**Kick-off: ducted indoor quadcopter**

Our inspection crews need to look into plant rooms, ceiling voids and stairwells without ladders. They want a small ducted quadcopter that one person carries in, flies by live video and takes home. We expect to build 100 a year.

What it has to do:

- Show the pilot the view ahead, also in darkness, and the view behind.
- Hold its position indoors, where there is no satellite signal.
- Stay within 210 x 210 mm in plan and 115 mm in height, without payload. Existing hatches and carrying cases set this.
- Weigh no more than 600 g ready to fly, without payload.
- Lift a 150 g payload, an action camera or a sensor. It has two M3 screws 11.5 mm apart and must go on without opening the craft. Allow 20 N from it in a landing.
- Hover for 0.11 hours (about six and a half minutes) without payload, on 165 W. The crews' chargers are for 14.8 V packs.
- Touch a flat wall with any side without the wall reaching a blade or a duct.
- Survive a level drop of 0.5 m without payload, and a foot that snags while the craft drifts at touchdown.
- Take a hand leaning on its top with 70 N.
- Let a person cut all power by hand, without tools.
- Connect to a computer for settings without being opened.

It works in dry rooms at up to 35 °C. Dust is normal, rain is not.

We are a small drone workshop. No moulds or dies will be made for this product, and each craft is put together by hand at one bench, so parts should locate themselves and go in only the right way.

Please come back with a layout, the load cases behind it, and a plain list of what is met, what is missed and what still needs a test.

**Design reasoning**

**How large a rotor fits in 210 mm**

The plan limit and the hover power pull against each other, so I start there. Two 4-inch propellers side by side take 203 mm. That leaves 7 mm for tip gaps, duct walls, bumpers and a channel for the electronics, which is hopeless. A 2.5-inch propeller fits easily, but at equal thrust the hover power rises roughly as one over the diameter: 165 W x 76.2 / 63.5 = 198 W. So I take 3-inch propellers, 76.2 mm, three-bladed.

The bore is 79, which leaves a tip gap of 1.4. With 1.4 mm walls a duct is 81.8 across. Motors on a 99 mm square leave a 17.2 mm channel between ducts, and a rim 4.1 mm past each duct brings the plan to 189 x 189. In the middle, where the four ducts curve away, a standard 40 mm flight stack fits: its corners reach 26.3 mm from the centre, and the ducts begin at 29.1.

**Lift**

I estimate 495 g. Adding up the pieces comes nearer 575 g, so I use that where lift matters. At 495 g each rotor carries 0.495 x 9.81 / 4 = 1.2 N. The propeller gives about 3.6 N at 40,000 rpm for 0.033 N m, so a hover needs about 0.011 N m.

A 1408 outrunner of 3,600 rpm/V makes 2.65 mN m per ampere: 0.025 N m rated at about 10 A, 0.045 at its 18 A peak. Direct drive therefore covers the hover continuously and full throttle in bursts. A gear would only add mass. The two small ball bearings would see up to 4.5 N of thrust on a fresh battery if nothing held the speed.

The payload sits ahead of the middle. With the battery slid 15 mm back in its strap, I estimate the balance at 10 mm forward. The front pair then carries 60% of 7.1 N, or 2.1 N a rotor, which leaves a factor of 1.6 once the spokes have taken 3% of the lift.

The pack is four-cell, 1,500 mAh, 22.2 Wh. Using 80% of it, 17.8 / 165 = 0.108 h.

**Keeping the blades off the ducts**

The motor supports decide the frame. One printed tray would save pieces, but PETG is roughly a tenth as stiff as glass-epoxy, and the blades have only 1.4 mm. Carbon sheet is stiffer still, but it conducts, and the control receiver sits between the plates. I choose two painted FR4 plates, routed from sheet, 30 mm apart. They need no tooling, and their edges are the bumpers.

Three spokes 7.2 mm wide hold each motor. In 2.4 mm sheet I estimate 66 N m/rad in tilt, which puts the motor's whirl near 50,000 rpm. Spokes of 4.5 mm would give 41 N m/rad and a whirl near 40,000, which full throttle reaches. Held a fifth below that, a rotor would lift 3.6 x 0.8² = 2.3 N, and a front rotor with a payload carries 2.2 N, which leaves nothing to steer with. The wider spokes add 5 g, cover 5% more of the outlet and cost about 3% of the lift.

A snagged foot gives way at about 23 N, 45 mm below the spokes: 1.04 N m, 0.016 rad, 0.35 mm at blades 22 mm higher. I allow 0.5. In 1.6 mm sheet the tilt alone would be 3.4 times as much, 1.2 mm, which leaves 0.2 of the gap, and the whirl would fall to 28,000 rpm, close to the 24,000 of a hover. The top plate holds no motor, so 1.6 mm does there.

**Landing without breaking spokes**

Legs at the corner screws would send landings straight into the rims. But a 19 mm leg there reaches 3 mm into the duct's outlet, while under a motor it hides in the hub's shadow and shares the motor's screws. The price is that landings pass through the spokes, so the foot must be the soft member.

Each leg is a short printed PETG socket holding a 38 mm length of EVA foam tube, 16 outside and 6 inside. I estimate that a 0.7 m level fall squeezes the feet by 12 mm at 120 N each. Per spoke that is 40 N x 31 mm / 2 over a section modulus of 6.91 mm³, or about 90 MPa against 400. The battery strap hangs 13.8 mm above the floor. Only the flexible battery leads loop lower.

**Ducts that go in one way**

All four ducts are the same PETG print. A spigot enters the top plate, and three tongues lie between the spokes below. Three equal gaps would accept a duct in three positions, so one tongue has a key, which puts the notch over the motor wires. Printing on the inlet leaves tongues and notch free of supports.

**What lives where**

The speed controller, power board and autopilot stand on silicone grommets. Their screws end 27.6 mm above the deck, which is what the 30 mm plate gap has to clear. Seven knurled aluminium standoffs hold the plates. At the rear middle a standoff would stand in the camera's place, so the printed camera mount takes the screws there.

In front, the camera sits between two 1 mm FR4 cheeks, flanked by light boards with white and infrared LEDs. These boards and the side panels tab into both plates. Tabs are bevelled and slots have 0.3 mm of play, because the top plate comes down on all of them at once.

For position I buy an ultra-wideband module with compass and a downward flow sensor. The battery current disturbs the compass, so the compass stands over 15 mm above the top plate on nylon posts, and plus and minus run as a close pair. Even so, a hover on 215 W draws 14.5 A, and 14.5 A x 0.12 µT/A is 1.7 µT, about 5 degrees of heading. Each craft is run up on a tether once so that the autopilot can subtract it.

A printed cap covers the module. Its 2 mm roof spans 46 mm, and 70 N spread over it gives about 7 MPa.

**Wires**

Three 22 AWG wires a motor follow the inner spoke, pass the duct's notch and run down the channel to soldered pads. The battery feeds 14 AWG leads through an XT60 that hangs beside it. Pulling that plug cuts every rail. There is no fuse in the flight rail, because a blown one would drop the craft; the autopilot holds the current to 60 A instead. The power board's supply plug fits none of the signal sockets.

**Assembly and service**

The stack's screws go into the bottom plate first, because the battery pad will cover their heads. Then come motors and legs, feet, underside units, standoffs and stack. The motor wires are soldered before the power board covers their pads. Rear mount, panels, front camera and lights follow, then the ducts drop over the spokes. The top plate comes last with cap and module fitted; its leads have slack so that it can be lifted to reach their plugs. Eight screws close it. Propellers go on after a test without them.

A foot covers its motor's screws and has to be cut off to reach them. I accept that for a wearing part.

**Check against the brief**

- Plan and height: met, 189 x 189 x 100.5 mm against 210 x 210 x 115.
- Mass: 495 to 575 g by estimate. The finger guards must fit into the 25 g left; to be weighed with them.
- Payload: to be flown with 150 g. At 40,000 rpm, a fifth below the whirl, a rotor lifts 3.6 N less 3% for the wider spokes, or 3.5 N, while at 600 g with the finger guards each front rotor carries 0.6 x 0.75 x 9.81 / 2 = 2.2 N. That is a factor of 1.6, less what the guards cost. Its 20 N at 20 mm from the front frame screw gives the top plate about 41 MPa against 400. Under the payload the web is only 18 mm wide, so a wider payload covers part of the front inlets and costs lift. Its two M3 screws enter a tapped strip under the top plate, so the frame stays shut.
- Hover: 0.108 h worked at 165 W, which is 0.11 only to rounding. At 575 g, and with the wider spokes in the outlets, the craft would draw about 215 W and hover for less than 0.09 h, so this is missed; a test will show by how much. A pack that lasts 0.11 h must lift itself too, so it would add over 100 g and break the 600 g. I ask the buyer: will about five minutes on 215 W do, and somewhat less with the finger guards?
- 14.8 V supply: met, by four cells of 3.7 V.
- No moulds or dies: met. Sheet is routed, PETG printed, aluminium machined, and foam and rubber are cut from stock.
- Views ahead and behind, light: provided; range in darkness to be tested.
- Position hold: to be tested. The ultra-wideband module needs beacons set up in the room; without them the flow sensor works alone.
- Flat walls: met, with rims 4.1 mm past the ducts. The infrared domes lie only 0.1 mm behind the front edge, and the slots let the light boards be glued in 0.15 mm farther forward, so even a flat wall can scratch them. The boards must move back before release.
- Drop and snagged foot: to be tested. The foam figures are typical values.
- Hand on top: the cap's roof holds a spread palm by calculation, at 7 MPa against about 45 for PETG; the top plate under it and a fingertip load are to be tested.
- Hand-pulled cut-off: met, by reaching under the craft once the pilot's disarm switch has stopped the rotors.
- Computer connection: met, by four USB contacts in the top plate, which need an adapter lead.
- Parts that go in only the right way: missed in part. The ducts are keyed. The stack's boards fit their square in four positions, so a printed bench jig must take each board by its sockets and the frame by its front standoff, one way round only; it isn't in the model yet. But either hand of propeller fits any motor. The anticlockwise ones are red and the clockwise ones black, with a black dot painted on the top plate beside each clockwise duct; that warns but blocks nothing. Only motor seats that don't interchange would block it. Whether such a pair can be bought is still to be found out, and the model has the same seat on all four motors. Plugs can be swapped too: the autopilot's four 4-pole ones among themselves, its two 6-pole ones, and the power board's three 3-pole ones. The flow sensor, the positioning module, the front camera and the power inlet also fit turned half round, and the rear camera fits in four positions. Those plugs need differing pole counts or keys, and those units an off-centre screw or a stop.
- 35 °C: the video transmitter makes 1 W on a 40 K/W heat sink, so it reaches about 75 °C on the bench; to be tested.
- Dust: the motors are open, with only shields on their bearings; to be tested.

Two weak spots remain. The duct inlets are open, so fingers can reach the blades from above. Each duct needs a finger guard over its inlet and one under its outlet, near which a hand goes for the battery plug; they cost lift, hover time and some of the 25 g left. There are only 3 mm for each, between propeller nut and payload and between bottom plate and battery. Their bars, their fastening and the lift they cost have still to be worked out. They aren't in the model below yet, and they hold up its release. And on a fresh battery a burst of full throttle would reach about 45,000 rpm, too near the whirl speed, where a blade could strike its duct and drop the craft: the speed controller holds the rotors to 40,000 rpm, or to a lower limit if the tether run asks for one, which would lower the payload's lift factor of 1.6.

design.py (build123d, millimetres) builds the pieces and their assembly, and ends with product, the parts list, where each made piece names the folder of its shop programs. Part 1 of 2:

FILE: design.py
"""The front faces -y."""

from math import cos, radians, sin, sqrt, tan

from build123d import *


# Frame
LAMINATE = "FR4"  # glass-epoxy without copper, 400 MPa in bending
MOTOR_XY = 49.5  # a square with a diagonal of 140
TOP_T = 1.6
BOTTOM_T = 2.4  # the spokes hold a motor with 66 N m a radian, which puts its whirl near 50,000 rpm; the speed controller holds the rotors to 40,000
PLATE_GAP = 30
RIM_R = 45
OPENING_D = 81
CORNER_R = 28.5
WAIST_R = 6.5
TAIL_R = 14
SPOKES = 3
SPOKE_W = 7.2
PAD_FILLET = 4.5
RIM_FILLET = 6.5
PAD_D = 19.5
PAD_HOLE_D = 4.5
CORNER_POST_XY = 81
FRONT_POST_Y = -67
REAR_POST_Y = 60.5
POST_D = 5
POST_THREAD = 7
POST_DRILL = 10
POST_CHAMFER = 0.3
M2, M2_CLEAR = 2, 2.2
M2_5, M2_5_CLEAR = 2.5, 2.7
M3, M3_CLEAR, M3_CORE = 3, 3.2, 2.5
LEAD_IN = 0.3  # on tabs, pegs, spigots and pockets

# Payload: an action camera or a sensor screws onto the top plate ahead of the cap, with two M3
PAYLOAD_XY = (1.5, -46.75)
PAYLOAD_PITCH = 11.5
PAYLOAD_HOLE_D = 3.5
NUT_STRIP = (8, 20, 5)  # flat bar under the two holes

# Upright panels, tabbed into both plates
PANEL_T = 1
TAB_L = 4
TAB_H = 1.4
TAB_BEVEL = (0.3, 30)  # depth and angle on both faces, so that a slot catches a tab 0.45 off its place
SLOT_PLAY = 0.3  # takes the sheet's tolerance, the cutter's and two coats of paint
SLOT_RUNOUT = 0.9  # a slot is longer than its tab by its round corners
CUTTER_R = 0.55  # corners of slots and reliefs at the roots of tabs
CHEEK_Y = -84
CHEEK_L = 20.5
CHEEK_TABS_Y = [-90.3, -80.3]
SIDE_X = 46
SIDE_L = 17
SIDE_TAB_L = 11

# Ducts
DUCT_BORE = 79
DUCT_WALL = 1.4
DUCT_PLAY = 0.2
DUCT_LIP_D = 76.5  # the outlet narrows below the blades
DUCT_LIP_Z = (1.5, 3.5)  # above the bottom plate
WIRE_WAY = (7, 2.4)  # width and height of the notch for the motor wires
WIRE_FLARE = 35  # it widens outward, where the wires start their bend
DUCT_LUG = (1.5, 4, 2.5)  # how far it stands out at the duct's foot, its width and its height
DUCT_LUG_ANGLE = 43  # from the notch
DUCT_KEY = (0.6, 2.4)  # under the lug: how far it stands out, and its width

# Cap
CAP_Y = -3
CAP_FOOT_D = 53.5
CAP_TOP_D = 48
CAP_H = 22.5
CAP_EDGE_R = 2
CAP_WALL = 1.2
CAP_ROOF = 2  # bears a hand
CAP_LUGS = 3
LUG_ROWS = [(0, 4.4, 6.5), (20.5, -0.05, 2)]  # height, how far a lug stands out of the wall, half its width with the blends
LUG_CURVE = [(0.28, 0.78), (0.47, 0.35), (0.7, 0.08)]  # from its round nose into the blend: shares of that half width and of that stand
CAP_SCREW_R = 26.6
CAP_BOSS_D = 6
INSERT_WALL = 0.5
INSERT_HOLE_DEPTH = 5.5

# Legs: a short hard socket under each motor, and a long foam foot that gives way before the spokes do.
# A foot folds over at 23 N sideways, which moves a propeller by 0.5 in its gap of 1.4.
# A level fall of 0.7 m squeezes the feet by 12, at 120 N each and 90 MPa in the spokes; only a harder one brings the battery's strap to the floor.
FOAM = "foam"  # closed-cell EVA, 200 kg/m3, modulus 7.5 MPa, 0.55 MPa when squeezed by a quarter
LEG_TOP_D = 19
LEG_RIM_D = 18.6
LEG_H = 6
LEG_FLANGE = 3
LEG_ACCESS_D = 4.8
LEG_PILOT_H = 1.5
LEG_SOCKET_H = 8
LIMITER = (3.5, 4.5, 0.5)  # shank, flange and flange's thickness of the sleeves round the motor screws
FOOT_D = 16
FOOT_BORE = 6
FOOT_H = 38  # the battery's strap hangs 13.8 above the floor

# Motor 1408, nine teeth and twelve magnets
BELL_D = 18.4
MOTOR_H = 15.5
MOTOR_PCD = 12
MOTOR_BASE_T = 2.4
MOTOR_LOBE_W = 4.8
MOTOR_TUBE_D = 6.4
STATOR_D = 14
STATOR_Z = 4
STATOR_H = 8
TEETH = 9
TOOTH_W = 1.6
COIL_R = (4.2, 6.3)
COIL_W = 2.9
COIL_END = 1
MAGNETS = 12
AIR_GAP = 0.25
RING_Z = 3.5
RING_WALL = 0.7
WINDOWS = 6
SCOOP_D = 4  # every second spoke forks round a scoop at the rim
SCOOP_WALL = 0.7
SHAFT_D = 2
BEARING_D = 5  # MR52 bearing, 2 x 5 x 2.5
BEARING_W = 2.5
LOWER_BEARING_Z = 0.9
CLIP = (3.8, 1.5, 0.4)  # outside, groove and thickness
STUD_D = 5  # M5 propeller seat
STUD_L = 13
SLEEVE_R = (8, 24)

# Propeller 3 x 4 x 3
PROP_D = 76.2
BLADES = 3
HUB_D = 11.6
HUB_H = 6.5
# radius, width in plan, height of the leading and of the trailing edge, thickness
BLADE_ROWS = [(3, 9.6, 5.2, 1.1, 5.6), (5.8, 7.9, 5.7, 0.7, 3.1), (8.5, 7.8, 5.9, 0.5, 1.8), (14, 10.2, 6, 0.3, 1.3), (22, 12.4, 6, 0.2, 1), (30, 13.1, 5.9, 0.3, 0.8), (39, 12.9, 5.7, 0.4, 0.6)]
TIP_CORNER_R = 1.5
NUT_FLANGE_D = 10.8
NUT_AF = 8
NUT_H = 6.5
NUT_RING = (6, 1.2)  # the nylon ring in its crown: across and deep
# name, side in x and in y, sense seen from above (1 anticlockwise), angle of a blade
ROTORS = [("front right", 1, -1, 1, 100), ("rear right", 1, 1, -1, 114), ("rear left", -1, 1, 1, 46), ("front left", -1, -1, -1, 133)]

# Cameras and lights
CAMERA_W = 19  # micro camera case, M2 side holes
CAMERA_Y = (-82, -72)
LENS_D = 14  # M12 lens
LENS_TIP_Y = -93.5
GLASS_D = 11.4
GLASS_T = 1.5
LENS_RING_T = 0.6
GLASS_SEAM = 0.3  # the bevel of a barrel round its glass
BEZEL_Y = -87.5
BEZEL_T = 2.6
BEZEL_TAB_L = 8
BEZEL_PLAY = 0.5  # of its tabs in the cheeks' round-cornered slots
BEZEL_NOTCH_R = 1.2
PRINT_PLAY = 0.3
LIGHT_X = 20.5
LIGHT_Y = -88.5
LIGHT_W = 19.8
LIGHT_HOLES = [(7, 12.5), (7, -12.5)]
LIGHT_HOLE_D = 1.8
EMITTER_H = 2.6
EMITTER_LENS_D = 5.6
EMITTER_CUP = (5, 0.3)  # under the lens: across and deep
EMITTER_CHIP = 1.1
EMITTER_CHIP_PITCH = 1.7
WHITE_LEDS = [(0, 7.2), (0, -7.2)]
LIGHT_SOCKET = (-5.5, 0)
MOUNT_Y = (52, 65.2)
MOUNT_W = 22
MOUNT_CORNER_R = 1.5
MOUNT_WALL = 2
MOUNT_BOSS_W = 7
MOUNT_WIRE_H = 3.5
MOUNT_HOLE_DEPTH = 6.3
PEG_X = 8
REAR_CAMERA_W = 14  # nano camera case
REAR_CAMERA_L = 8
REAR_LENS_D = 13
REAR_LENS_EDGE_R = 1.8
REAR_LENS_TIP_Y = 68.5
REAR_GLASS_D = 8

# Board stack: speed controller, power board, autopilot
STACK_PITCH = 30.5  # standard flight stack, M3
BOARD_W = 40
BOARD_T = 1.6
BOARD_HOLE_D = 4
DAMPER_D = 6
DAMPER_END = 2.5  # drawn as the lock nuts squeeze it, from 7.5 to 6.6 over all
M3_NUT_H = 2.4
PHASE_LANE_X = 5.4  # the motor wires run along the middle channel, between a duct and the rear mount's boss
PHASE_PAD_X = 6
PHASE_PAD_PITCH = 3.4
BATTERY_PAD_Y = 3.6  # plus and minus lie no farther apart than the XT60's pins
SUPPLY_PAD_PITCH = 2.5
PAD_INSET = 2
PAD_T = 0.3
# Sockets along the edges: poles, the way the mouth faces, place along the edge.
# The battery's voltage has a JST GH to itself; of the JST SH, 3 poles are video, 4 a serial port and 5 a light.
SUPPLY_SOCKET = (2, 0, -5.5)
ESC_SOCKET = (6, 0, 5)
POWER_SOCKETS = {"rear camera": (3, 90, 4), "link": (6, 180, -5), "video": (3, 180, 5.5),
                 "left light": (5, 270, -7.9), "front camera": (3, 270, 0), "right light": (5, 270, 7.9)}
PILOT_SOCKETS = {"signal": (6, 0, 5), "receiver": (4, 0, -5.5), "module": (4, 90, -4.5), "link": (6, 180, -5),
                 "service": (4, 270, -3.5), "flow": (4, 270, 4.5)}
SOCKET_PITCH = 1  # JST SH
SOCKET_H = 2.9
SOCKET_L = 4.3
SUPPLY_SIZE = (4.05, 5.75, 4.25)  # JST GH, 2 poles
SUPPLY_PITCH = 1.25  # JST GH
SOCKET_INSET = 0.8
PLUG_OUT = 1.5

# Other units
NAV_Y = 3
NAV_SIZE = (28, 22, 1.2)
NAV_HOLES = (22, 16)
NAV_POST_H = 15  # lifts the compass to just under the cap's roof
NAV_POST_AF = 4
NAV_POST_THREAD = 6
COMPASS_XY = (5, 8)  # on the module's back, near its rear edge, on the side away from the battery's leads
GROMMET_XY = (4.5, -16)
GROMMET_HOLE_D = 10
GROMMET_BORE = 7  # passes a JST SH plug
GROMMET_LIP = 2
SERVICE_XY = (-3.5, 28)
SERVICE_SIZE = (7, 5.5)
SERVICE_PITCH = 1.5
SERVICE_PROUD = 0.4
SERVICE_DEPTH = 3
FLOW_Y = -79.5
FLOW_SIZE = (24, 12, 4)
FLOW_SCREW_X = 6.5
FLOW_THREAD = 3.5
FLOW_SLOT_Y = -59
PLUG_SLOT = (7.5, 3.5)  # passes a JST SH plug
TAPE_SIZE = (10, 14, 1)
RADIO_T = 3
# The video transmitter hangs in the open under the right waist, between two rotors' jets. With its heat sink it runs 40 K over still air, and 15 K in flight.
VIDEO_X = 33
VIDEO_SIZE = (24, 15, 1)
VIDEO_SCREWS = [(-9.5, 5), (9.5, -5)]  # in two opposite corners
VIDEO_CAN = (13, 13, 1.8)
VIDEO_SOCKET_XY = (-3, 3)  # on its back, through the plate
VIDEO_ANTENNA_XY = (10, 1)
VIDEO_ANTENNA = (2.4, 10)
SINK_SIZE = (14, 14, 6)
SINK_BASE = 1.5
SINK_FINS = 5
SINK_FIN_T = 0.8
CAPACITOR_GAP = 4  # it lies so far behind the power inlet's cups
CAPACITOR_PITCH = 3.5
CAPACITOR_SIZE = (8, 11.5)

# Battery
BATTERY_SIZE = (34, 88, 26)  # a flat 4S 1500 mAh pack, which leaves the feet their stroke
BATTERY_Y = -2
BATTERY_LEAD_XZ = (0, 10)  # where the pair of leads leaves its front end
BALANCE_SIZE = (14.8, 5.7, 7.5)  # JST XH housing, 5 poles
BALANCE_PITCH = 2.5  # JST XH
BALANCE_LEAD_Z = 23  # where its lead leaves the pack's rear end
BALANCE_DROP = 7.5
SHIM_SIZE = (24, 44, 2)  # lies between the stack's screw heads
GRIP_SIZE = (39, 44, 1)  # covers those heads
GRIP_NOTCH = (3, 21, 1)  # for the strap: depth, length and corners
GRIP_CORNER_R = 4
STRAP_W = 16
STRAP_T = 1.2
STRAP_SLOT = (18, 2.2)
BUCKLE_WIRE = 1.6
BUCKLE_Z = 9
XT60_X = -32
XT60_Y = -5
XT60_SIZE = (15.7, 8.1)  # XT60 housing
XT60_PITCH = 7.2  # XT60 pins
XT60_SLOT_W = 5  # passes the solder cups
XT60_SCREWS = 20.5
XT60_H = 12
XT60_NOSE = 7
XT60_GRIP = 12  # with its sheath
XT60_CUP = (4, 4.5)
XT60_FLANGE = 3.5

# Wires
BATTERY_WIRE = 3.5  # 14 AWG, silicone
PHASE_WIRE = 1.6  # 22 AWG, silicone
SUPPLY_WIRE = 0.9  # 26 AWG
SIGNAL_WIRE = 0.7  # 28 AWG
LID_LEAD_LOOP = 9

# Worked out from the sizes above
HALF = MOTOR_XY + RIM_R
BELLY_Z = FOOT_H + LEG_H
DECK_Z = BELLY_Z + BOTTOM_T
CEILING_Z = DECK_Z + PLATE_GAP
ROOF_Z = CEILING_Z + TOP_T
NAV_Z = ROOF_Z + NAV_POST_H
MID_Z = DECK_Z + PLATE_GAP / 2
DUCT_R = DUCT_BORE / 2 + DUCT_WALL
CHEEK_X = (CAMERA_W + PANEL_T) / 2
CAMERA_SCREW_Y = sum(CAMERA_Y) / 2
LIGHT_TABS = [side * (LIGHT_W - TAB_L) / 2 for side in (-1, 1)]
PEG_Y = MOUNT_Y[1] - MOUNT_WALL / 2
STATOR_TOP = STATOR_Z + STATOR_H
DAMPER_H = BOARD_T + 2 * DAMPER_END
ESC_Z, POWER_Z, PILOT_Z = (DECK_Z + M3_NUT_H + DAMPER_END + level * DAMPER_H for level in range(3))
LID_LEAD_Z = CEILING_Z - 4
VIDEO_LEAD_Z = LID_LEAD_Z - 2
SLEEVE_Z = PHASE_WIRE / 2 + 0.4
BATTERY_Z = BELLY_Z - SHIM_SIZE[2] - GRIP_SIZE[2] - BATTERY_SIZE[2]
BUCKLE_AT = (BATTERY_SIZE[0] / 2 + STRAP_T + BUCKLE_WIRE, 0, BUCKLE_Z)
BALANCE_AT = Vector(0, BATTERY_Y + (BATTERY_SIZE[1] + BALANCE_SIZE[1]) / 2, BATTERY_Z + BALANCE_LEAD_Z - BALANCE_DROP)
CAPACITOR_AT = Vector(XT60_X, XT60_Y + CAPACITOR_GAP, DECK_Z + CAPACITOR_SIZE[0] / 2)
TAB_END = PLATE_GAP / 2 + TAB_H
RADIO_X = SIDE_X - PANEL_T / 2 - TAPE_SIZE[2]
POSTS = [(x * CORNER_POST_XY, y * CORNER_POST_XY) for x in (-1, 1) for y in (-1, 1)] + [(-MOTOR_XY, 0), (MOTOR_XY, 0), (0, FRONT_POST_Y)]
FRAME_SCREWS = POSTS + [(0, REAR_POST_Y)]
STACK_HOLES = [(x * STACK_PITCH / 2, y * STACK_PITCH / 2) for x in (-1, 1) for y in (-1, 1)]
NAV_SCREWS = [(x * NAV_HOLES[0] / 2, NAV_Y + y * NAV_HOLES[1] / 2) for x in (-1, 1) for y in (-1, 1)]
XT60_HOLES = [(XT60_X + side * XT60_SCREWS / 2, XT60_Y) for side in (-1, 1)]
PAYLOAD_HOLES = [(PAYLOAD_XY[0], PAYLOAD_XY[1] + side * PAYLOAD_PITCH / 2) for side in (-1, 1)]
FLOW_HOLES = [(side * FLOW_SCREW_X, FLOW_Y) for side in (-1, 1)]
VIDEO_HOLES = [(VIDEO_X + x, y) for x, y in VIDEO_SCREWS]
VIDEO_PLUG_XY = (VIDEO_X + VIDEO_SOCKET_XY[0], VIDEO_SOCKET_XY[1])
ON_FLOOR = (Align.CENTER, Align.CENTER, Align.MIN)
HANGING = (Align.CENTER, Align.CENTER, Align.MAX)
OUTWARD = (Align.MIN, Align.CENTER)


def polar(radius, angle):
    return Vector(radius * cos(radians(angle)), radius * sin(radians(angle)))


def diagonal(x, y):
    """The angle from the middle of the craft to the motor on that side."""
    return y * (90 - 45 * x)


def motor_place(rotor, z=0):
    """On a rotor's axis, with +x along the spoke that carries the wires."""
    _, x, y, sense, _ = rotor
    return Location((x * MOTOR_XY, y * MOTOR_XY, z), diagonal(x, y) - sense * 360 / SPOKES)


def socket_place(socket, z=0):
    """At a board's edge, with +x out of the socket's mouth."""
    _, facing, along = socket
    return Location((0, 0, z), facing) * Location((BOARD_W / 2 - SOCKET_INSET, along))


MOTOR_HOLES = [polar(MOTOR_PCD / 2, 45 + 90 * k) for k in range(4)]
CAP_HOLES = [Vector(0, CAP_Y) + polar(CAP_SCREW_R, -90 + k * 360 / CAP_LUGS) for k in range(CAP_LUGS)]


# Plates and panels


def plate_blank():
    """The outline, the screw holes and the slots that both plates share."""
    front, rear = Vector(MOTOR_XY, -MOTOR_XY), Vector(MOTOR_XY, MOTOR_XY)
    waist = Vector(MOTOR_XY + sqrt((RIM_R + WAIST_R) ** 2 - MOTOR_XY**2), 0)
    tail = Vector(0, MOTOR_XY + sqrt((RIM_R + TAIL_R) ** 2 - MOTOR_XY**2))
    front_waist, rear_waist, rear_tail = (axis + (notch - axis).normalized() * RIM_R for axis, notch in ((front, waist), (rear, waist), (rear, tail)))
    slot_w = PANEL_T + SLOT_PLAY
    with BuildSketch() as blank:
        with BuildLine():
            FilletPolyline((0, -HALF), (HALF, -HALF), (HALF, -MOTOR_XY), radius=CORNER_R)
            RadiusArc((HALF, -MOTOR_XY), front_waist, -RIM_R)
            RadiusArc(front_waist, rear_waist, WAIST_R)
            RadiusArc(rear_waist, (HALF, MOTOR_XY), -RIM_R)
            FilletPolyline((HALF, MOTOR_XY), (HALF, HALF), (MOTOR_XY, HALF), radius=CORNER_R)
            RadiusArc((MOTOR_XY, HALF), rear_tail, -RIM_R)
            RadiusArc(rear_tail, tail - (0, TAIL_R), TAIL_R)
            mirror(about=Plane.YZ)
        make_face()
        with Locations(*FRAME_SCREWS):
            Circle(M3_CLEAR / 2, mode=Mode.SUBTRACT)
        for side in (-1, 1):
            with Locations(*[(side * CHEEK_X, y) for y in CHEEK_TABS_Y]):
                RectangleRounded(slot_w, TAB_L + SLOT_RUNOUT, CUTTER_R, mode=Mode.SUBTRACT)
            with Locations(*[(side * LIGHT_X + x, LIGHT_Y) for x in LIGHT_TABS]):
                RectangleRounded(TAB_L + SLOT_RUNOUT, slot_w, CUTTER_R, mode=Mode.SUBTRACT)
            with Locations((side * (CHEEK_X + (TAB_L - slot_w) / 2), LIGHT_Y)):  # a cheek's slot and a light's meet in an L
                RectangleRounded(TAB_L, slot_w, CUTTER_R, mode=Mode.SUBTRACT)
            with Locations((side * SIDE_X, 0)):
                RectangleRounded(slot_w, SIDE_TAB_L + SLOT_RUNOUT, CUTTER_R, mode=Mode.SUBTRACT)
            with Locations((side * PEG_X, PEG_Y)):
                RectangleRounded(MOUNT_WALL + 2 * PRINT_PLAY, MOUNT_WALL + 2 * PRINT_PLAY, CUTTER_R, mode=Mode.SUBTRACT)
    return blank.sketch


def make_top_plate():
    blank = plate_blank()
    with BuildPart() as plate:
        with BuildSketch():
            add(blank)
            with Locations(*map(motor_place, ROTORS)):
                Circle(OPENING_D / 2, mode=Mode.SUBTRACT)
            with Locations(SERVICE_XY):
                RectangleRounded(SERVICE_SIZE[0] + SLOT_PLAY, SERVICE_SIZE[1] + SLOT_PLAY, CUTTER_R, mode=Mode.SUBTRACT)
        extrude(amount=TOP_T)
        with Locations(*PAYLOAD_HOLES):
            Hole(PAYLOAD_HOLE_D / 2)
        with Locations(*CAP_HOLES, *NAV_SCREWS):
            Hole(M2_CLEAR / 2)
        with Locations(GROMMET_XY):
            Hole(GROMMET_HOLE_D / 2)
    return plate.part


def spoked_opening():
    """The three windows between a motor's pad and its rim."""
    with BuildSketch() as opening:
        Circle(OPENING_D / 2)
        Circle(PAD_D / 2, mode=Mode.SUBTRACT)
        with PolarLocations(0, SPOKES):
            Rectangle(OPENING_D, SPOKE_W, align=OUTWARD, mode=Mode.SUBTRACT)
        fillet(opening.vertices().filter_by(lambda v: Vector(v).length < PAD_D), PAD_FILLET)
        fillet(opening.vertices().filter_by(lambda v: Vector(v).length > PAD_D), RIM_FILLET)
    return opening.sketch


def make_bottom_plate():
    blank, opening = plate_blank(), spoked_opening()
    with BuildPart() as plate:
        with BuildSketch():
            add(blank)
            with Locations(*map(motor_place, ROTORS)):
                add(opening, mode=Mode.SUBTRACT)
                with PolarLocations(DUCT_R + DUCT_KEY[0] + PRINT_PLAY, 1, DUCT_LUG_ANGLE):  # the notch for the duct's key
                    RectangleRounded(2 * DUCT_WALL, DUCT_KEY[1] + 2 * PRINT_PLAY, CUTTER_R, align=(Align.MAX, Align.CENTER), mode=Mode.SUBTRACT)
            with GridLocations(BATTERY_SIZE[0] + STRAP_T, 0, 2, 1):
                SlotOverall(*STRAP_SLOT, rotation=90, mode=Mode.SUBTRACT)
            with Locations((XT60_X, XT60_Y)):
                SlotCenterToCenter(XT60_PITCH, XT60_SLOT_W, mode=Mode.SUBTRACT)
            with Locations((0, FLOW_SLOT_Y)):
                SlotOverall(*PLUG_SLOT, mode=Mode.SUBTRACT)
            with Locations(VIDEO_PLUG_XY):
                SlotOverall(*PLUG_SLOT, rotation=90, mode=Mode.SUBTRACT)
        extrude(amount=BOTTOM_T)
        with Locations(*map(motor_place, ROTORS)):
            Hole(PAD_HOLE_D / 2)
            with Locations(*MOTOR_HOLES):
                Hole(M2_CLEAR / 2)
        with Locations(*STACK_HOLES):
            Hole(M3_CLEAR / 2)
        with Locations(*XT60_HOLES):
            Hole(M2_5_CLEAR / 2)
        with Locations(*FLOW_HOLES, *VIDEO_HOLES):
            Hole(M2_CLEAR / 2)
    return plate.part


def tabbed_panel(length, tabs, tab_length):
    """A panel as high as the gap between the plates, with tabs above and below, relieved at their roots and bevelled at their ends."""
    roots = [x + side * (tab_length / 2 + CUTTER_R) for x in tabs for side in (-1, 1)]
    depth, run = TAB_BEVEL[0], TAB_BEVEL[0] / tan(radians(TAB_BEVEL[1]))
    with BuildPart() as panel:
        with BuildSketch() as outline:
            Rectangle(length, PLATE_GAP)
            with Locations(*[(x, y * PLATE_GAP / 2) for x in roots if abs(x) < length / 2 for y in (-1, 1)]):
                Circle(CUTTER_R, mode=Mode.SUBTRACT)
            with Locations(*[(x, 0) for x in tabs]):
                Rectangle(tab_length, 2 * TAB_END)
            chamfer(outline.vertices().filter_by(lambda v: abs(v.Y) > TAB_END - LEAD_IN), LEAD_IN)
        extrude(amount=PANEL_T)
        with BuildSketch(Plane.YZ):
            for end in (-1, 1):
                for face, way in ((0, 1), (PANEL_T, -1)):
                    Polygon(*[(end * TAB_END, face), (end * TAB_END, face + way * depth), (end * (TAB_END - run), face)][::end * way], align=None)
        extrude(amount=length, both=True, mode=Mode.SUBTRACT)
    return panel.part


def make_cheek():
    blank = tabbed_panel(CHEEK_L, [y - CHEEK_Y for y in CHEEK_TABS_Y], TAB_L)
    with BuildPart() as cheek:
        add(blank)
        with BuildSketch():
            with Locations((BEZEL_Y - CHEEK_Y, 0)):
                RectangleRounded(BEZEL_T + BEZEL_PLAY, BEZEL_TAB_L + SLOT_RUNOUT, CUTTER_R)
        extrude(amount=PANEL_T, mode=Mode.SUBTRACT)
        with Locations((CAMERA_SCREW_Y - CHEEK_Y, 0)):
            Hole(M2_CLEAR / 2)
    return cheek.part


def make_side_panel():
    return tabbed_panel(SIDE_L, [0], SIDE_TAB_L)


def make_nut_strip():
    """Tapped M3 under the payload's holes, so that a payload goes on without opening the frame."""
    with BuildPart() as strip:
        Box(*NUT_STRIP, align=HANGING)
        with GridLocations(0, PAYLOAD_PITCH, 1, 2):
            Hole(M3 / 2)
    return strip.part


def make_standoff():
    """Knurled over its length, tapped M3 from both ends."""
    with BuildPart() as post:
        Cylinder(POST_D / 2, PLATE_GAP, align=ON_FLOOR)
        chamfer(post.edges().filter_by(GeomType.CIRCLE), POST_CHAMFER)
        with Locations(Plane.XY.offset(PLATE_GAP), Plane.YX):
            Cylinder(M3 / 2, POST_THREAD, align=HANGING, mode=Mode.SUBTRACT)
            Cylinder(M3_CORE / 2, POST_DRILL, align=HANGING, mode=Mode.SUBTRACT)
    return post.part


def make_pad_shim():
    with BuildPart() as shim:
        with BuildSketch():
            RectangleRounded(*SHIM_SIZE[:2], GRIP_CORNER_R)
        extrude(amount=SHIM_SIZE[2])
    return shim.part


def make_battery_pad():
    depth, length, corner = GRIP_NOTCH
    with BuildPart() as pad:
        with BuildSketch() as outline:
            RectangleRounded(*GRIP_SIZE[:2], GRIP_CORNER_R)
            with GridLocations(GRIP_SIZE[0], 0, 2, 1):
                Rectangle(2 * depth, length, mode=Mode.SUBTRACT)
            fillet(outline.vertices().filter_by(lambda v: abs(v.Y) < length / 2 + corner), corner)
        extrude(amount=GRIP_SIZE[2])
    return pad.part


def make_foot():
    """A length of foam tube. It is a wearing part, and is cut off to reach the motor screws."""
    with BuildPart() as foot:
        Cylinder(FOOT_D / 2, FOOT_H, align=HANGING)
        Hole(FOOT_BORE / 2)
    return foot.part


# Printed pieces


def make_duct():
    """A spigot at each end enters a plate; the lower one is three tongues that lie between the spokes, one of them with a key."""
    bore, lip, spigot, height = DUCT_BORE / 2, DUCT_LIP_D / 2, (OPENING_D - DUCT_PLAY) / 2, BOTTOM_T + PLATE_GAP + TOP_T
    shoulder, opening = BOTTOM_T + PLATE_GAP + DUCT_PLAY / 2, spoked_opening()
    proud, lug_w, lug_h = DUCT_LUG
    with BuildPart() as lug:
        with BuildSketch(Plane.XZ):
            Polygon((bore, BOTTOM_T), (DUCT_R + proud, BOTTOM_T), (DUCT_R + proud, BOTTOM_T + lug_h - proud), (DUCT_R, BOTTOM_T + lug_h), (bore, BOTTOM_T + lug_h), align=None)
        extrude(amount=lug_w / 2, both=True)
        with BuildSketch(Plane.YZ):
            with Locations((0, BOTTOM_T)):
                Ellipse(lug_w / 2 - 0.1, lug_h - 0.1)
        extrude(amount=DUCT_R + 2 * proud, mode=Mode.INTERSECT)
        with BuildSketch(Plane.XZ):
            key = DUCT_R + DUCT_KEY[0]
            Polygon((bore, 0), (key - LEAD_IN, 0), (key, LEAD_IN), (key, BOTTOM_T), (bore, BOTTOM_T), align=None)
        extrude(amount=DUCT_KEY[1] / 2, both=True)
    with BuildPart() as duct:
        with BuildSketch(Plane.XZ):
            Polygon((lip, BOTTOM_T), (DUCT_R, BOTTOM_T), (DUCT_R, shoulder - (DUCT_R - spigot)), (spigot, shoulder), (spigot, height - LEAD_IN),
                    (spigot - LEAD_IN, height), (bore, height), (bore, BOTTOM_T + DUCT_LIP_Z[1]), (lip, BOTTOM_T + DUCT_LIP_Z[0]), align=None)
        revolve(axis=Axis.Z)
        with BuildSketch():
            add(opening)
            offset(amount=-DUCT_PLAY / 2)
            Circle(lip, mode=Mode.SUBTRACT)
        extrude(amount=BOTTOM_T)
        add(lug.part, rotation=(0, 0, DUCT_LUG_ANGLE))
        with BuildSketch(Plane.XY.offset(BOTTOM_T)):
            inner, outer, half = lip - DUCT_WALL, DUCT_R + DUCT_WALL, WIRE_WAY[0] / 2
            wide = half + (outer - lip) * tan(radians(WIRE_FLARE))
            Polygon((inner, -half), (lip, -half), (outer, -wide), (outer, wide), (lip, half), (inner, half), align=None)
        extrude(amount=WIRE_WAY[1], mode=Mode.SUBTRACT)
    return duct.part


def make_cap():
    foot, top = CAP_FOOT_D / 2, CAP_TOP_D / 2
    inside_h = CAP_H - CAP_ROOF
    with BuildPart() as lug:
        for z, proud, half in LUG_ROWS:
            wall = foot - (foot - top) * z / CAP_H
            root = sqrt(wall**2 - half**2) - 0.05
            flank = [(sqrt(wall**2 - (across * half) ** 2) + out * proud, across * half) for across, out in LUG_CURVE] + [(root, half)]
            with BuildSketch(Plane.XY.offset(z)):
                with BuildLine():
                    Spline(*[(x, -y) for x, y in flank[::-1]], (wall + proud, 0), *flank)
                    Polyline((root, half), (root - 3, 0), (root, -half))
                make_face()
        loft()
    with BuildPart() as room:
        Cone(foot - CAP_WALL, foot - CAP_WALL - (foot - top) * inside_h / CAP_H, inside_h, align=ON_FLOOR)
        with PolarLocations(CAP_SCREW_R, CAP_LUGS, -90):
            Cylinder(CAP_BOSS_D / 2, CAP_H, align=ON_FLOOR, mode=Mode.SUBTRACT)
    with BuildPart() as cap:
        Cone(foot, top, CAP_H, align=ON_FLOOR)
        fillet(cap.edges().group_by(Axis.Z)[-1], CAP_EDGE_R)
        with PolarLocations(0, CAP_LUGS, -90):
            add(lug.part)
        add(room.part, mode=Mode.SUBTRACT)
        with PolarLocations(CAP_SCREW_R, CAP_LUGS, -90), Locations(Plane.YX):
            CounterSinkHole(M2 / 2 + INSERT_WALL, M2 / 2 + INSERT_WALL + LEAD_IN, INSERT_HOLE_DEPTH, 90)
    return cap.part


def make_leg():
    """A pilot enters the motor's pad, and a socket holds the foot all round; the motor screws lie sunk in the socket's floor."""
    height = LEG_H + LEG_SOCKET_H
    rim = Plane.YX.offset(height)
    with BuildPart() as leg:
        Cone(LEG_RIM_D / 2, LEG_TOP_D / 2, height, align=HANGING)
        Cylinder((PAD_HOLE_D - PRINT_PLAY) / 2, LEG_PILOT_H, align=ON_FLOOR)
        with Locations(rim):
            Cylinder((FOOT_D + PRINT_PLAY) / 2, LEG_SOCKET_H, align=HANGING, mode=Mode.SUBTRACT)
        chamfer(leg.edges().group_by(Axis.Z)[0].sort_by(SortBy.LENGTH)[:1] + leg.edges().group_by(Axis.Z)[-1], LEAD_IN)
        with Locations(rim), Locations(*MOTOR_HOLES):
            CounterBoreHole(LIMITER[0] / 2, LEG_ACCESS_D / 2, height - LEG_FLANGE)
    return leg.part


def make_bezel():
    """Closes the bay round the front lens; its tabs sit in the cheeks."""
    with BuildPart() as bezel:
        with BuildSketch():
            Rectangle(CAMERA_W - PRINT_PLAY, PLATE_GAP - PRINT_PLAY)
            Rectangle(CAMERA_W + 2 * PANEL_T - PRINT_PLAY, BEZEL_TAB_L)
            Circle((LENS_D + PRINT_PLAY) / 2, mode=Mode.SUBTRACT)
            with Locations((0, -PLATE_GAP / 2)):
                Circle(BEZEL_NOTCH_R, mode=Mode.SUBTRACT)
        extrude(amount=BEZEL_T)
        chamfer(bezel.edges().group_by(Axis.Z)[0].sort_by(SortBy.LENGTH)[-1], LEAD_IN)  # the lens enters here
    return bezel.part


def make_rear_mount():
    """Holds the rear camera between the ducts and stands in for a standoff. The origin is on its screw's axis."""
    inner, face = (y - REAR_POST_Y for y in MOUNT_Y)
    with BuildPart() as mount:
        with BuildSketch():
            with Locations((0, (inner + face) / 2)):
                Rectangle(MOTOR_XY, face - inner)
            with Locations(*[(side * MOTOR_XY, MOTOR_XY - REAR_POST_Y) for side in (-1, 1)]):
                Circle(DUCT_R + DUCT_PLAY, mode=Mode.SUBTRACT)
        extrude(amount=PLATE_GAP)
        with BuildSketch(Plane.XZ.offset(-face)):
            with Locations((0, PLATE_GAP / 2)):
                RectangleRounded(MOUNT_W, PLATE_GAP, MOUNT_CORNER_R)
        extrude(amount=face - inner, mode=Mode.INTERSECT)
        with BuildSketch():  # ways for the motor wires on both sides of the lower boss
            with Locations((0, face - MOUNT_WALL)):
                Rectangle(MOTOR_XY, face - inner, align=(Align.CENTER, Align.MAX))
            Circle(MOUNT_BOSS_W / 2, mode=Mode.SUBTRACT)
            with Locations((0, face)):
                Rectangle(MOUNT_BOSS_W, 2 * face, mode=Mode.SUBTRACT)
        extrude(amount=MOUNT_WIRE_H, mode=Mode.SUBTRACT)
        with Locations(*[(side * PEG_X, PEG_Y - REAR_POST_Y, PLATE_GAP / 2) for side in (-1, 1)]):
            Box(MOUNT_WALL, MOUNT_WALL, PLATE_GAP + 2 * TAB_H)
        chamfer(mount.edges().group_by(Axis.Z)[0] + mount.edges().group_by(Axis.Z)[-1], LEAD_IN)
        with Locations(Plane((0, inner, PLATE_GAP / 2), x_dir=(1, 0, 0), z_dir=(0, 1, 0))):
            Box(REAR_CAMERA_W + PRINT_PLAY, REAR_CAMERA_W + PRINT_PLAY, REAR_CAMERA_L, align=ON_FLOOR, mode=Mode.SUBTRACT)
            Hole((REAR_LENS_D + PRINT_PLAY) / 2)
        chamfer(mount.faces().sort_by(Axis.Y)[0].inner_wires()[0].edges(), LEAD_IN)
        with Locations(Plane.XY.offset(PLATE_GAP), Plane.YX):
            CounterSinkHole(M3 / 2 + INSERT_WALL, M3 / 2 + INSERT_WALL + LEAD_IN, MOUNT_HOLE_DEPTH, 90)
    return mount.part


# Circuit boards


def make_light_board():
    blank = tabbed_panel(LIGHT_W, LIGHT_TABS, TAB_L)
    with BuildPart() as board:
        add(blank)
        with Locations(*LIGHT_HOLES):
            Hole(LIGHT_HOLE_D / 2)
    return board.part


def stack_board():
    with BuildPart() as board:
        with BuildSketch():
            RectangleRounded(BOARD_W, BOARD_W, (BOARD_W - STACK_PITCH) / 2)
        extrude(amount=BOARD_T)
        with Locations(*STACK_HOLES):
            Hole(BOARD_HOLE_D / 2)
    return board.part


def make_power_board():
    return stack_board()


def make_autopilot_board():
    return stack_board()


# The motor, a bought unit. Its wires leave along +x.


def make_motor_base():
    with BuildPart() as base:
        with BuildSketch():
            for angle in (45, 135):
                SlotCenterToCenter(MOTOR_PCD, MOTOR_LOBE_W, rotation=angle)
        extrude(amount=MOTOR_BASE_T)
        chamfer(base.edges().group_by(Axis.Z)[-1], 0.4)
        Cylinder(MOTOR_TUBE_D / 2, STATOR_TOP, align=ON_FLOOR)
        Hole(BEARING_D / 2 - 0.4)
        Cylinder(BEARING_D / 2, LOWER_BEARING_Z + BEARING_W, align=ON_FLOOR, mode=Mode.SUBTRACT)
        with Locations((0, 0, STATOR_TOP)):
            Cylinder(BEARING_D / 2, BEARING_W, align=HANGING, mode=Mode.SUBTRACT)
        with Locations(*MOTOR_HOLES):
            Hole(M2 / 2)
    return base.part


def make_stator_core():
    with BuildPart() as core:
        with BuildSketch(Plane.XY.offset(STATOR_Z)):
            Circle(STATOR_D / 2)
            Circle(COIL_R[1] + 0.2, mode=Mode.SUBTRACT)
            with PolarLocations(STATOR_D / 2, TEETH, 180 / TEETH):
                Rectangle(2, 1, mode=Mode.SUBTRACT)  # the winding needle's way in
            with PolarLocations(0, TEETH):
                Rectangle(STATOR_D / 2 - 0.2, TOOTH_W, align=OUTWARD)
            Circle(COIL_R[0] - 0.1)
            Circle(MOTOR_TUBE_D / 2, mode=Mode.SUBTRACT)
        extrude(amount=STATOR_H)
    return core.part


def make_winding():
    with BuildPart() as coil:
        with BuildSketch(Plane.YZ.offset(COIL_R[0])):
            with Locations((0, STATOR_Z + STATOR_H / 2)):
                RectangleRounded(COIL_W, STATOR_H + 2 * COIL_END, COIL_END)
                Rectangle(TOOTH_W, STATOR_H, mode=Mode.SUBTRACT)
        extrude(amount=COIL_R[1] - COIL_R[0])
    with BuildPart() as winding:
        with BuildSketch(Plane.XY.offset(STATOR_Z - 0.8)):  # the wires that cross from coil to coil
            Circle(COIL_R[0] + 0.5)
            Circle(MOTOR_TUBE_D / 2 + 0.3, mode=Mode.SUBTRACT)
        extrude(amount=0.6)
        with PolarLocations(0, TEETH):
            add(coil.part)
    return winding.part


def make_motor_bearing():
    with BuildPart() as bearing:
        Cylinder(BEARING_D / 2, BEARING_W, align=ON_FLOOR)
        Hole(SHAFT_D / 2)
        with BuildSketch(Plane.XY, Plane.XY.offset(BEARING_W)):  # the shields lie below the rings
            Circle(BEARING_D / 2 - 0.4)
            Circle(SHAFT_D / 2 + 0.4, mode=Mode.SUBTRACT)
        extrude(amount=0.15, both=True, mode=Mode.SUBTRACT)
    return bearing.part


def make_bell():
    rim, ring, top, tip = BELL_D / 2, BELL_D / 2 - RING_WALL, STATOR_TOP, MOTOR_H + STUD_L
    with BuildPart() as bell:
        with BuildSketch(Plane.XZ):
            Polygon((SHAFT_D / 2, top), (1.4, top), (1.4, top + 0.5), (3, top + 1.3), (ring - 0.9, top + 1.3), (ring, top + 0.5), (ring, top), (rim, top), (rim, top + 0.9),
                    (rim - 1.4, MOTOR_H - 0.8), (5, MOTOR_H - 0.5), (4.6, MOTOR_H), (STUD_D / 2, MOTOR_H), (STUD_D / 2, tip - 0.4), (STUD_D / 2 - 0.4, tip), (SHAFT_D / 2, tip), align=None)
        revolve(axis=Axis.Z)
        with BuildSketch(Plane.XY.offset(top + 1.6)):  # milled down between the spokes
            Circle(BELL_D)
            Circle(4.4, mode=Mode.SUBTRACT)
            with PolarLocations(0, WINDOWS):
                Polygon((0, -0.7), (6.5, -0.7), (rim + 1, -2.2), (rim + 1, 2.2), (6.5, 0.7), (0, 0.7), align=None, mode=Mode.SUBTRACT)
            with PolarLocations(rim, WINDOWS // 2):
                Circle(SCOOP_D / 2 + SCOOP_WALL, mode=Mode.SUBTRACT)
                Circle(SCOOP_D / 2)
        extrude(amount=3, mode=Mode.SUBTRACT)
        with BuildSketch():
            with PolarLocations(6, WINDOWS, 180 / WINDOWS):
                SlotOverall(4.2, 3, rotation=90)
        extrude(amount=MOTOR_H, mode=Mode.SUBTRACT)
    return bell.part


def make_flux_ring():
    with BuildPart() as ring:
        with Locations((0, 0, RING_Z)):
            Cylinder(BELL_D / 2, STATOR_TOP - RING_Z, align=ON_FLOOR)
        Hole(BELL_D / 2 - RING_WALL)
    return ring.part


def make_magnet():
    with BuildPart() as magnet:
        with BuildSketch(Plane.XZ):
            with Locations((STATOR_D / 2 + AIR_GAP, STATOR_Z)):
                Rectangle((BELL_D - STATOR_D) / 2 - RING_WALL - AIR_GAP, STATOR_H, align=Align.MIN)
        revolve(axis=Axis.Z, revolution_arc=0.85 * 360 / MAGNETS)
    return magnet.part


def make_motor_shaft():
    with BuildPart() as shaft:
        with Locations((0, 0, 0.1)):
            Cylinder(SHAFT_D / 2, MOTOR_H + STUD_L - 0.1, align=ON_FLOOR)
        with BuildSketch(Plane.XY.offset(LOWER_BEARING_Z)):
            Circle(SHAFT_D)
            Circle(CLIP[1] / 2, mode=Mode.SUBTRACT)
        extrude(amount=-CLIP[2], mode=Mode.SUBTRACT)
    return shaft.part


def make_shaft_clip():
    with BuildPart() as clip:
        with BuildSketch(Plane.XY.offset(LOWER_BEARING_Z)):
            Circle(CLIP[0] / 2)
            Circle(CLIP[1] / 2, mode=Mode.SUBTRACT)
            Rectangle(CLIP[0], 0.8 * CLIP[1], align=OUTWARD, mode=Mode.SUBTRACT)
        extrude(amount=-CLIP[2])
    return clip.part


def make_wire_sleeve():
    with BuildPart() as sleeve:
        with BuildSketch(Plane.YZ.offset(SLEEVE_R[0])):
            with Locations((0, SLEEVE_Z)):
                SlotOverall(3 * PHASE_WIRE + 1, PHASE_WIRE + 0.8)
                SlotOverall(3 * PHASE_WIRE + 0.3, PHASE_WIRE + 0.1, mode=Mode.SUBTRACT)
        extrude(amount=SLEEVE_R[1] - SLEEVE_R[0])
    return sleeve.part


# Propellers


def make_propeller_ccw():
    with BuildPart() as blade:
        for radius, width, lead_z, trail_z, thickness in BLADE_ROWS:
            nose, tail = Vector(width / 2, lead_z), Vector(-width / 2, trail_z)
            chord = tail - nose
            up = Vector(chord.Y, -chord.X).normalized()
            with BuildSketch(Plane.YZ.offset(radius)):
                with BuildLine():
                    back = Spline(nose, nose + chord * 0.3 + up * (0.3 + 0.6 * thickness), nose + chord * 0.7 + up * (0.3 + 0.4 * thickness), tail + up * 0.15)
                    face = Spline(nose, nose + chord * 0.3 + up * (0.3 - 0.4 * thickness), nose + chord * 0.7 + up * (0.3 - 0.25 * thickness), tail - up * 0.1)
                    Line(back @ 1, face @ 1)
                make_face()
        loft()
        with BuildSketch() as plan:  # the blunt tip, round at its corners
            Circle(PROP_D / 2)
            with Locations((PROP_D / 2, 0)):
                Rectangle(PROP_D, BLADE_ROWS[-2][1] + 0.3, mode=Mode.INTERSECT)
            fillet(plan.vertices().filter_by(lambda v: v.X > 1 and abs(v.Y) > 1), TIP_CORNER_R)
        extrude(amount=HUB_H, mode=Mode.INTERSECT)
    with BuildPart() as propeller:
        Cylinder(HUB_D / 2, HUB_H, rotation=(0, 0, 180), align=ON_FLOOR)
        fillet(propeller.edges().filter_by(GeomType.CIRCLE), 0.3)
        with PolarLocations(0, BLADES):
            add(blade.part)
        Hole(STUD_D / 2 + 0.05)
    return propeller.part


def make_propeller_cw():
    other = make_propeller_ccw()
    with BuildPart() as propeller:
        mirror(other, about=Plane.XZ)
    return propeller.part


def make_propeller_nut():
    with BuildPart() as nut:
        with BuildSketch():
            RegularPolygon(NUT_AF / 2, 6, major_radius=False)
        extrude(amount=4.6)
        Cone(NUT_AF, NUT_AF / 2 - 0.2, 4.6, align=ON_FLOOR, mode=Mode.INTERSECT)
        with BuildSketch(Plane.XZ):
            Polygon((0, 0), (NUT_FLANGE_D / 2, 0), (NUT_FLANGE_D / 2, 0.7), (3.6, 1.6), (3.6, NUT_H - 0.5), (3.1, NUT_H), (0, NUT_H), align=None)
        revolve(axis=Axis.Z)
        Hole(STUD_D / 2)
        with Locations((0, 0, NUT_H)):
            Cylinder(NUT_RING[0] / 2, NUT_RING[1], align=HANGING, mode=Mode.SUBTRACT)
    return nut.part


def make_nut_ring():
    with BuildPart() as ring:
        Cylinder(NUT_RING[0] / 2, NUT_RING[1], align=HANGING)
        Hole(STUD_D / 2)
    return ring.part


# Cameras, lamps and other bought units


def make_front_camera():
    """Looks along +z from the front face of its case."""
    depth, reach = CAMERA_Y[1] - CAMERA_Y[0], CAMERA_Y[0] - LENS_TIP_Y
    with BuildPart() as camera:
        with BuildSketch():
            RectangleRounded(CAMERA_W, CAMERA_W, 2)
        extrude(amount=-depth)
        Cylinder(LENS_D / 2, reach - LENS_RING_T, align=ON_FLOOR)
        with Locations((0, 0, reach)):
            Cylinder(GLASS_D / 2, GLASS_T, align=HANGING, mode=Mode.SUBTRACT)
        with Locations(*[Plane((side * CAMERA_W / 2, 0, -depth / 2), z_dir=(side, 0, 0)) for side in (-1, 1)]):
            Cylinder(M2 / 2, 4, align=HANGING, mode=Mode.SUBTRACT)
    return camera.part


def make_lens_ring():
    """Keeps the front element in the barrel."""
    with BuildPart() as ring:
        Cylinder(LENS_D / 2, LENS_RING_T, align=HANGING)
        chamfer(ring.edges().group_by(Axis.Z)[-1], 0.2)
        CounterSinkHole(GLASS_D / 2, GLASS_D / 2 + GLASS_SEAM, counter_sink_angle=90)
    return ring.part


def make_rear_camera():
    reach = REAR_LENS_TIP_Y - MOUNT_Y[0] - REAR_CAMERA_L
    with BuildPart() as camera:
        with BuildSketch():
            RectangleRounded(REAR_CAMERA_W, REAR_CAMERA_W, 0.8)
        extrude(amount=-REAR_CAMERA_L)
        Cylinder(REAR_LENS_D / 2, reach, align=ON_FLOOR)
        fillet(camera.edges().group_by(Axis.Z)[-1], REAR_LENS_EDGE_R)
        with Locations((0, 0, reach)):
            Cylinder(REAR_GLASS_D / 2, GLASS_T, align=HANGING, mode=Mode.SUBTRACT)
        chamfer(camera.edges().group_by(Axis.Z)[-1].sort_by(SortBy.LENGTH)[0], GLASS_SEAM)
    return camera.part


def make_lens_glass(diameter):
    """The front element of a lens, its crown at the origin."""
    with BuildPart() as glass:
        with BuildSketch(Plane.XZ):
            with BuildLine():
                Polyline((0, 0), (0, -GLASS_T), (diameter / 2, -GLASS_T), (diameter / 2, -0.8))
                TangentArc((0, 0), (diameter / 2, -0.8), tangent=(1, 0))
            make_face()
        revolve(axis=Axis.Z)
    return glass.part


def make_emitter():
    """A power LED in the 8 mm case, with a gull-wing lead on each side."""
    with BuildPart() as led:
        Cylinder(4, EMITTER_H, align=ON_FLOOR)
        chamfer(led.edges().group_by(Axis.Z)[-1], 0.4)
        with Locations((0, 0, EMITTER_H)):
            Cylinder(EMITTER_CUP[0] / 2, EMITTER_CUP[1], align=HANGING, mode=Mode.SUBTRACT)
        for side in (-1, 1):
            with BuildSketch(Plane.XZ.offset(-side * 1.35)):
                Polygon(*[(side * x, z) for x, z in ((3.4, 1.1), (4.6, 1.1), (5.3, 0), (7.4, 0), (7.4, 0.4), (5.5, 0.4), (4.8, 1.5), (3.4, 1.5))], align=None)
            extrude(amount=0.7, both=True)
    return led.part


def make_emitter_chip():
    with BuildPart() as chip:
        Box(EMITTER_CHIP, EMITTER_CHIP, EMITTER_CUP[1], align=HANGING)
    return chip.part


def make_emitter_lens():
    with BuildPart() as lens:
        Sphere(EMITTER_LENS_D / 2, arc_size1=0, align=ON_FLOOR)
    return lens.part


def make_white_led():
    with BuildPart() as led:
        Box(3.5, 3.5, 0.8, align=ON_FLOOR)
        with Locations((0, 0, 0.6)):
            Sphere(1.4, arc_size1=0, align=ON_FLOOR)
    return led.part


def make_socket(poles):
    """A side-entry JST SH socket with its plug; the mouth is at the origin and faces +x."""
    with BuildPart() as socket:
        Box(SOCKET_L, (poles + 2) * SOCKET_PITCH, SOCKET_H, align=(Align.MAX, Align.CENTER, Align.MIN))
        with Locations((0, 0, SOCKET_H / 2)):
            Box(PLUG_OUT, (poles + 1) * SOCKET_PITCH, 2, align=(Align.MIN, Align.CENTER, Align.CENTER))
    return socket.part


def make_supply_socket():
    """A side-entry JST GH socket with its latched plug, which enters no JST SH."""
    with BuildPart() as socket:
        Box(*SUPPLY_SIZE, align=(Align.MAX, Align.CENTER, Align.MIN))
        with Locations((0, 0, SUPPLY_SIZE[2] / 2)):
            Box(PLUG_OUT, 3 * SUPPLY_PITCH, 3, align=(Align.MIN, Align.CENTER, Align.CENTER))
    return socket.part


def make_upright_socket(poles):
    with BuildPart() as socket:
        Box((poles + 2) * SOCKET_PITCH, SOCKET_H, SOCKET_L, align=ON_FLOOR)
        Box((poles + 1) * SOCKET_PITCH, 2, SOCKET_L + PLUG_OUT, align=ON_FLOOR)
    return socket.part

def make_speed_controller():
    board, socket = stack_board(), socket_place(ESC_SOCKET, BOARD_T) * make_socket(ESC_SOCKET[0])
    edge = BOARD_W / 2 - PAD_INSET
    with BuildPart() as esc:
        add(board)
        add(socket)
        with GridLocations(4.4, 4.6, 6, 4):
            Box(3.3, 3.3, 1, align=HANGING)  # six transistors a motor
        with Locations((0, 0, BOARD_T)):
            with GridLocations(13, 15, 2, 2):
                Box(5, 5, 1, align=ON_FLOOR)  # a processor a motor
            with GridLocations(2 * PHASE_PAD_X, 2 * edge, 2, 2):
                with GridLocations(PHASE_PAD_PITCH, 0, 3, 1):
                    Box(2.4, 3.6, PAD_T, align=ON_FLOOR)
            with Locations((-edge, BATTERY_PAD_Y), (-edge, -BATTERY_PAD_Y)):
                Box(3.6, 5, PAD_T, align=ON_FLOOR)
            with Locations((edge, SUPPLY_SOCKET[2])), GridLocations(0, SUPPLY_PAD_PITCH, 1, 2):
                Box(3, 1.5, PAD_T, align=ON_FLOOR)
    return esc.part


def make_capacitor():
    with BuildPart() as can:
        Cylinder(CAPACITOR_SIZE[0] / 2, CAPACITOR_SIZE[1], align=ON_FLOOR)
        fillet(can.edges().filter_by(GeomType.CIRCLE), 0.5)
    return can.part


def make_damper():
    with BuildPart() as damper:
        Cylinder(DAMPER_D / 2, DAMPER_H, align=ON_FLOOR)
        with BuildSketch(Plane.XY.offset(DAMPER_END)):
            Circle(DAMPER_D)
            Circle(BOARD_HOLE_D / 2, mode=Mode.SUBTRACT)
        extrude(amount=BOARD_T, mode=Mode.SUBTRACT)
        Hole(3.1 / 2)
    return damper.part


def make_positioning_module():
    """Its radio hangs between the posts, and only the compass stands on top."""
    socket = Location((GROMMET_XY[0], -NAV_SIZE[1] / 2, -SOCKET_H), -90) * make_socket(4)
    with BuildPart() as module:
        with BuildSketch():
            RectangleRounded(*NAV_SIZE[:2], 3)
            with GridLocations(*NAV_HOLES, 2, 2):
                Circle(M2_CLEAR / 2, mode=Mode.SUBTRACT)
        extrude(amount=NAV_SIZE[2])
        add(socket)
        Box(16, 11, 3, align=HANGING)  # screening can
        with Locations((0, 8)):
            Box(13, 1.6, 13, align=HANGING)  # antenna
        with Locations((*COMPASS_XY, NAV_SIZE[2])):
            Box(3, 3, 1, align=ON_FLOOR)
    return module.part


def make_flow_sensor():
    """Hangs from its mounting face and looks down."""
    with BuildPart() as sensor:
        with BuildSketch():
            RectangleRounded(*FLOW_SIZE[:2], 2)
        extrude(amount=-FLOW_SIZE[2])
        with Locations((0, 0, -FLOW_SIZE[2])):
            Cylinder(3, 1.5, align=HANGING)  # flow lens
            with Locations((FLOW_SCREW_X + 2, 0)):
                Box(2.4, 4.4, 1, align=HANGING)  # range finder
            with Locations((0, FLOW_SIZE[1] / 2)):
                Box(5, 2 * PLUG_OUT, 2, align=ON_FLOOR)  # plug
        with GridLocations(2 * FLOW_SCREW_X, 0, 2, 1):
            Cylinder(M2 / 2, FLOW_THREAD, align=HANGING, mode=Mode.SUBTRACT)
    return sensor.part


def make_video_transmitter():
    """Hangs from its back, which bears only the socket; the amplifier gives its heat to the screening can."""
    socket = Location(VIDEO_SOCKET_XY, 90) * make_upright_socket(3)
    with BuildPart() as unit:
        with BuildSketch():
            RectangleRounded(*VIDEO_SIZE[:2], 1)
            with Locations(*VIDEO_SCREWS):
                Circle(M2_CLEAR / 2, mode=Mode.SUBTRACT)
        extrude(amount=-VIDEO_SIZE[2])
        add(socket)
        with Locations((0, 0, -VIDEO_SIZE[2])):
            Box(*VIDEO_CAN, align=HANGING)
            with Locations(VIDEO_ANTENNA_XY):
                Cylinder(VIDEO_ANTENNA[0] / 2, VIDEO_ANTENNA[1], align=HANGING)
    return unit.part


def make_heat_sink():
    length, width, height = SINK_SIZE
    with BuildPart() as sink:
        Box(length, width, SINK_BASE, align=HANGING)
        with GridLocations(0, (width - SINK_FIN_T) / (SINK_FINS - 1), 1, SINK_FINS):
            Box(length, SINK_FIN_T, height, align=HANGING)
    return sink.part


def make_receiver():
    with BuildPart() as unit:
        Box(11, 18, RADIO_T, align=ON_FLOOR)
        with Locations((0, -6, RADIO_T)):
            Box(3, 3, 5, align=ON_FLOOR)  # ceramic antenna
    return unit.part


def make_foam_tape():
    with BuildPart() as tape:
        Box(*TAPE_SIZE, align=ON_FLOOR)
    return tape.part


def make_service_connector():
    """Stands in the top plate from below, on its flange."""
    with BuildPart() as body:
        with BuildSketch():
            RectangleRounded(*SERVICE_SIZE, CUTTER_R)
        extrude(amount=TOP_T + SERVICE_PROUD)
        Box(SERVICE_SIZE[0] + 2, SERVICE_SIZE[1] + 2, 1, align=HANGING)
        Box(SERVICE_SIZE[0], 2.5, SERVICE_DEPTH, align=HANGING)
        with GridLocations(SERVICE_PITCH, 0, 4, 1):
            Hole(0.3)
    return body.part


def make_service_contact():
    with BuildPart() as contact:
        with BuildSketch():
            SlotOverall(3.6, 0.8, rotation=90)
        extrude(amount=0.4)
        Cylinder(0.3, SERVICE_PROUD + TOP_T + SERVICE_DEPTH, align=HANGING)
    return contact.part


def make_grommet():
    with BuildPart() as grommet:
        with Locations((0, 0, GROMMET_LIP / 2), (0, 0, -TOP_T - GROMMET_LIP / 2)):
            Cylinder(GROMMET_HOLE_D / 2 + GROMMET_LIP, GROMMET_LIP)
        fillet(grommet.edges().filter_by(GeomType.CIRCLE), 0.4 * GROMMET_LIP)
        Cylinder(GROMMET_HOLE_D / 2, TOP_T, align=HANGING)
        Hole(GROMMET_BORE / 2)
    return grommet.part


def make_battery():
    with BuildPart() as pack:
        Box(*BATTERY_SIZE, align=ON_FLOOR)
        fillet(pack.edges(), 2.5)
    return pack.part


def make_balance_plug():
    """Gives the charger each cell's voltage; its wires enter at the origin."""
    with BuildPart() as plug:
        Box(*BALANCE_SIZE, align=HANGING)
        with Locations((0, 0, -BALANCE_SIZE[2])):
            with GridLocations(BALANCE_PITCH, 0, 5, 1):
                Box(1.2, 1.2, 5, align=ON_FLOOR, mode=Mode.SUBTRACT)
    return plug.part


def make_strap():
    """Round the battery and over the bottom plate; the origin is under the battery."""
    height = DECK_Z - BATTERY_Z
    with BuildPart() as strap:
        with BuildSketch(Plane.XZ) as loop:
            with Locations((0, height / 2)):
                RectangleRounded(BATTERY_SIZE[0] + 2 * STRAP_T, height + 2 * STRAP_T, STRAP_T + 0.4)
            with Locations((BUCKLE_AT[0], BUCKLE_AT[2])):  # the eye that is sewn round the buckle
                Circle(BUCKLE_WIRE / 2 + 1)
                Circle(BUCKLE_WIRE / 2, mode=Mode.SUBTRACT)
            with Locations((0, height / 2)):
                RectangleRounded(BATTERY_SIZE[0], height, 0.4, mode=Mode.SUBTRACT)
        extrude(loop.sketch, amount=STRAP_W / 2, both=True)
    return strap.part


def make_buckle():
    with BuildPart() as buckle:
        with BuildLine(Plane.YZ) as ring:
            side = STRAP_W / 2 + 2.5
            FilletPolyline((-side, 0), (side, 0), (side, -7), (-side, -7), radius=2, close=True)
        with BuildSketch(Plane.XZ):
            Circle(BUCKLE_WIRE / 2 - 0.02)
        sweep(path=ring.wire())
    return buckle.part


def xt60_section(inset):
    """The keyed outline of an XT60, with two corners cut off."""
    with BuildSketch() as section:
        Rectangle(XT60_SIZE[0] - 2 * inset, XT60_SIZE[1] - 2 * inset)
        chamfer(section.vertices().group_by(Axis.X)[0], 2.4 - 0.6 * inset)
    return section.sketch


def make_power_inlet():
    """XT60 panel plug; hangs from its flange."""
    housing, mouth = xt60_section(0), xt60_section(1)
    with BuildPart() as inlet:
        with BuildSketch():
            SlotOverall(XT60_SCREWS + 6, XT60_SIZE[1] + 0.3)
        extrude(amount=-XT60_FLANGE)
        extrude(housing, amount=-XT60_H)
        extrude(mouth.moved(Location((0, 0, -XT60_H))), amount=XT60_NOSE, mode=Mode.SUBTRACT)
        with GridLocations(XT60_PITCH, 0, 2, 1):
            Cylinder(XT60_CUP[0] / 2, XT60_CUP[1], align=ON_FLOOR)  # solder cups
            Cylinder(3.5 / 2, XT60_H - 1, align=HANGING)  # pins
        with GridLocations(XT60_SCREWS, 0, 2, 1):
            Hole(M2_5 / 2)
    return inlet.part


def make_battery_plug():
    """The straight XT60 that the battery is sold with. Its leads leave downward, and finger and thumb take it by its two wide, ribbed faces."""
    housing, nose = xt60_section(0), xt60_section(1)
    with BuildPart() as plug:
        extrude(housing, amount=-XT60_GRIP)
        extrude(nose, amount=XT60_NOSE)
        with GridLocations(XT60_PITCH, 0, 2, 1):
            Cylinder(3.5 / 2, XT60_NOSE, align=ON_FLOOR, mode=Mode.SUBTRACT)
        with Locations(*[(0, side * XT60_SIZE[1] / 2, -XT60_GRIP * k / 6) for side in (-1, 1) for k in range(1, 6)]):
            Box(9, 0.8, 1, mode=Mode.SUBTRACT)
    return plug.part
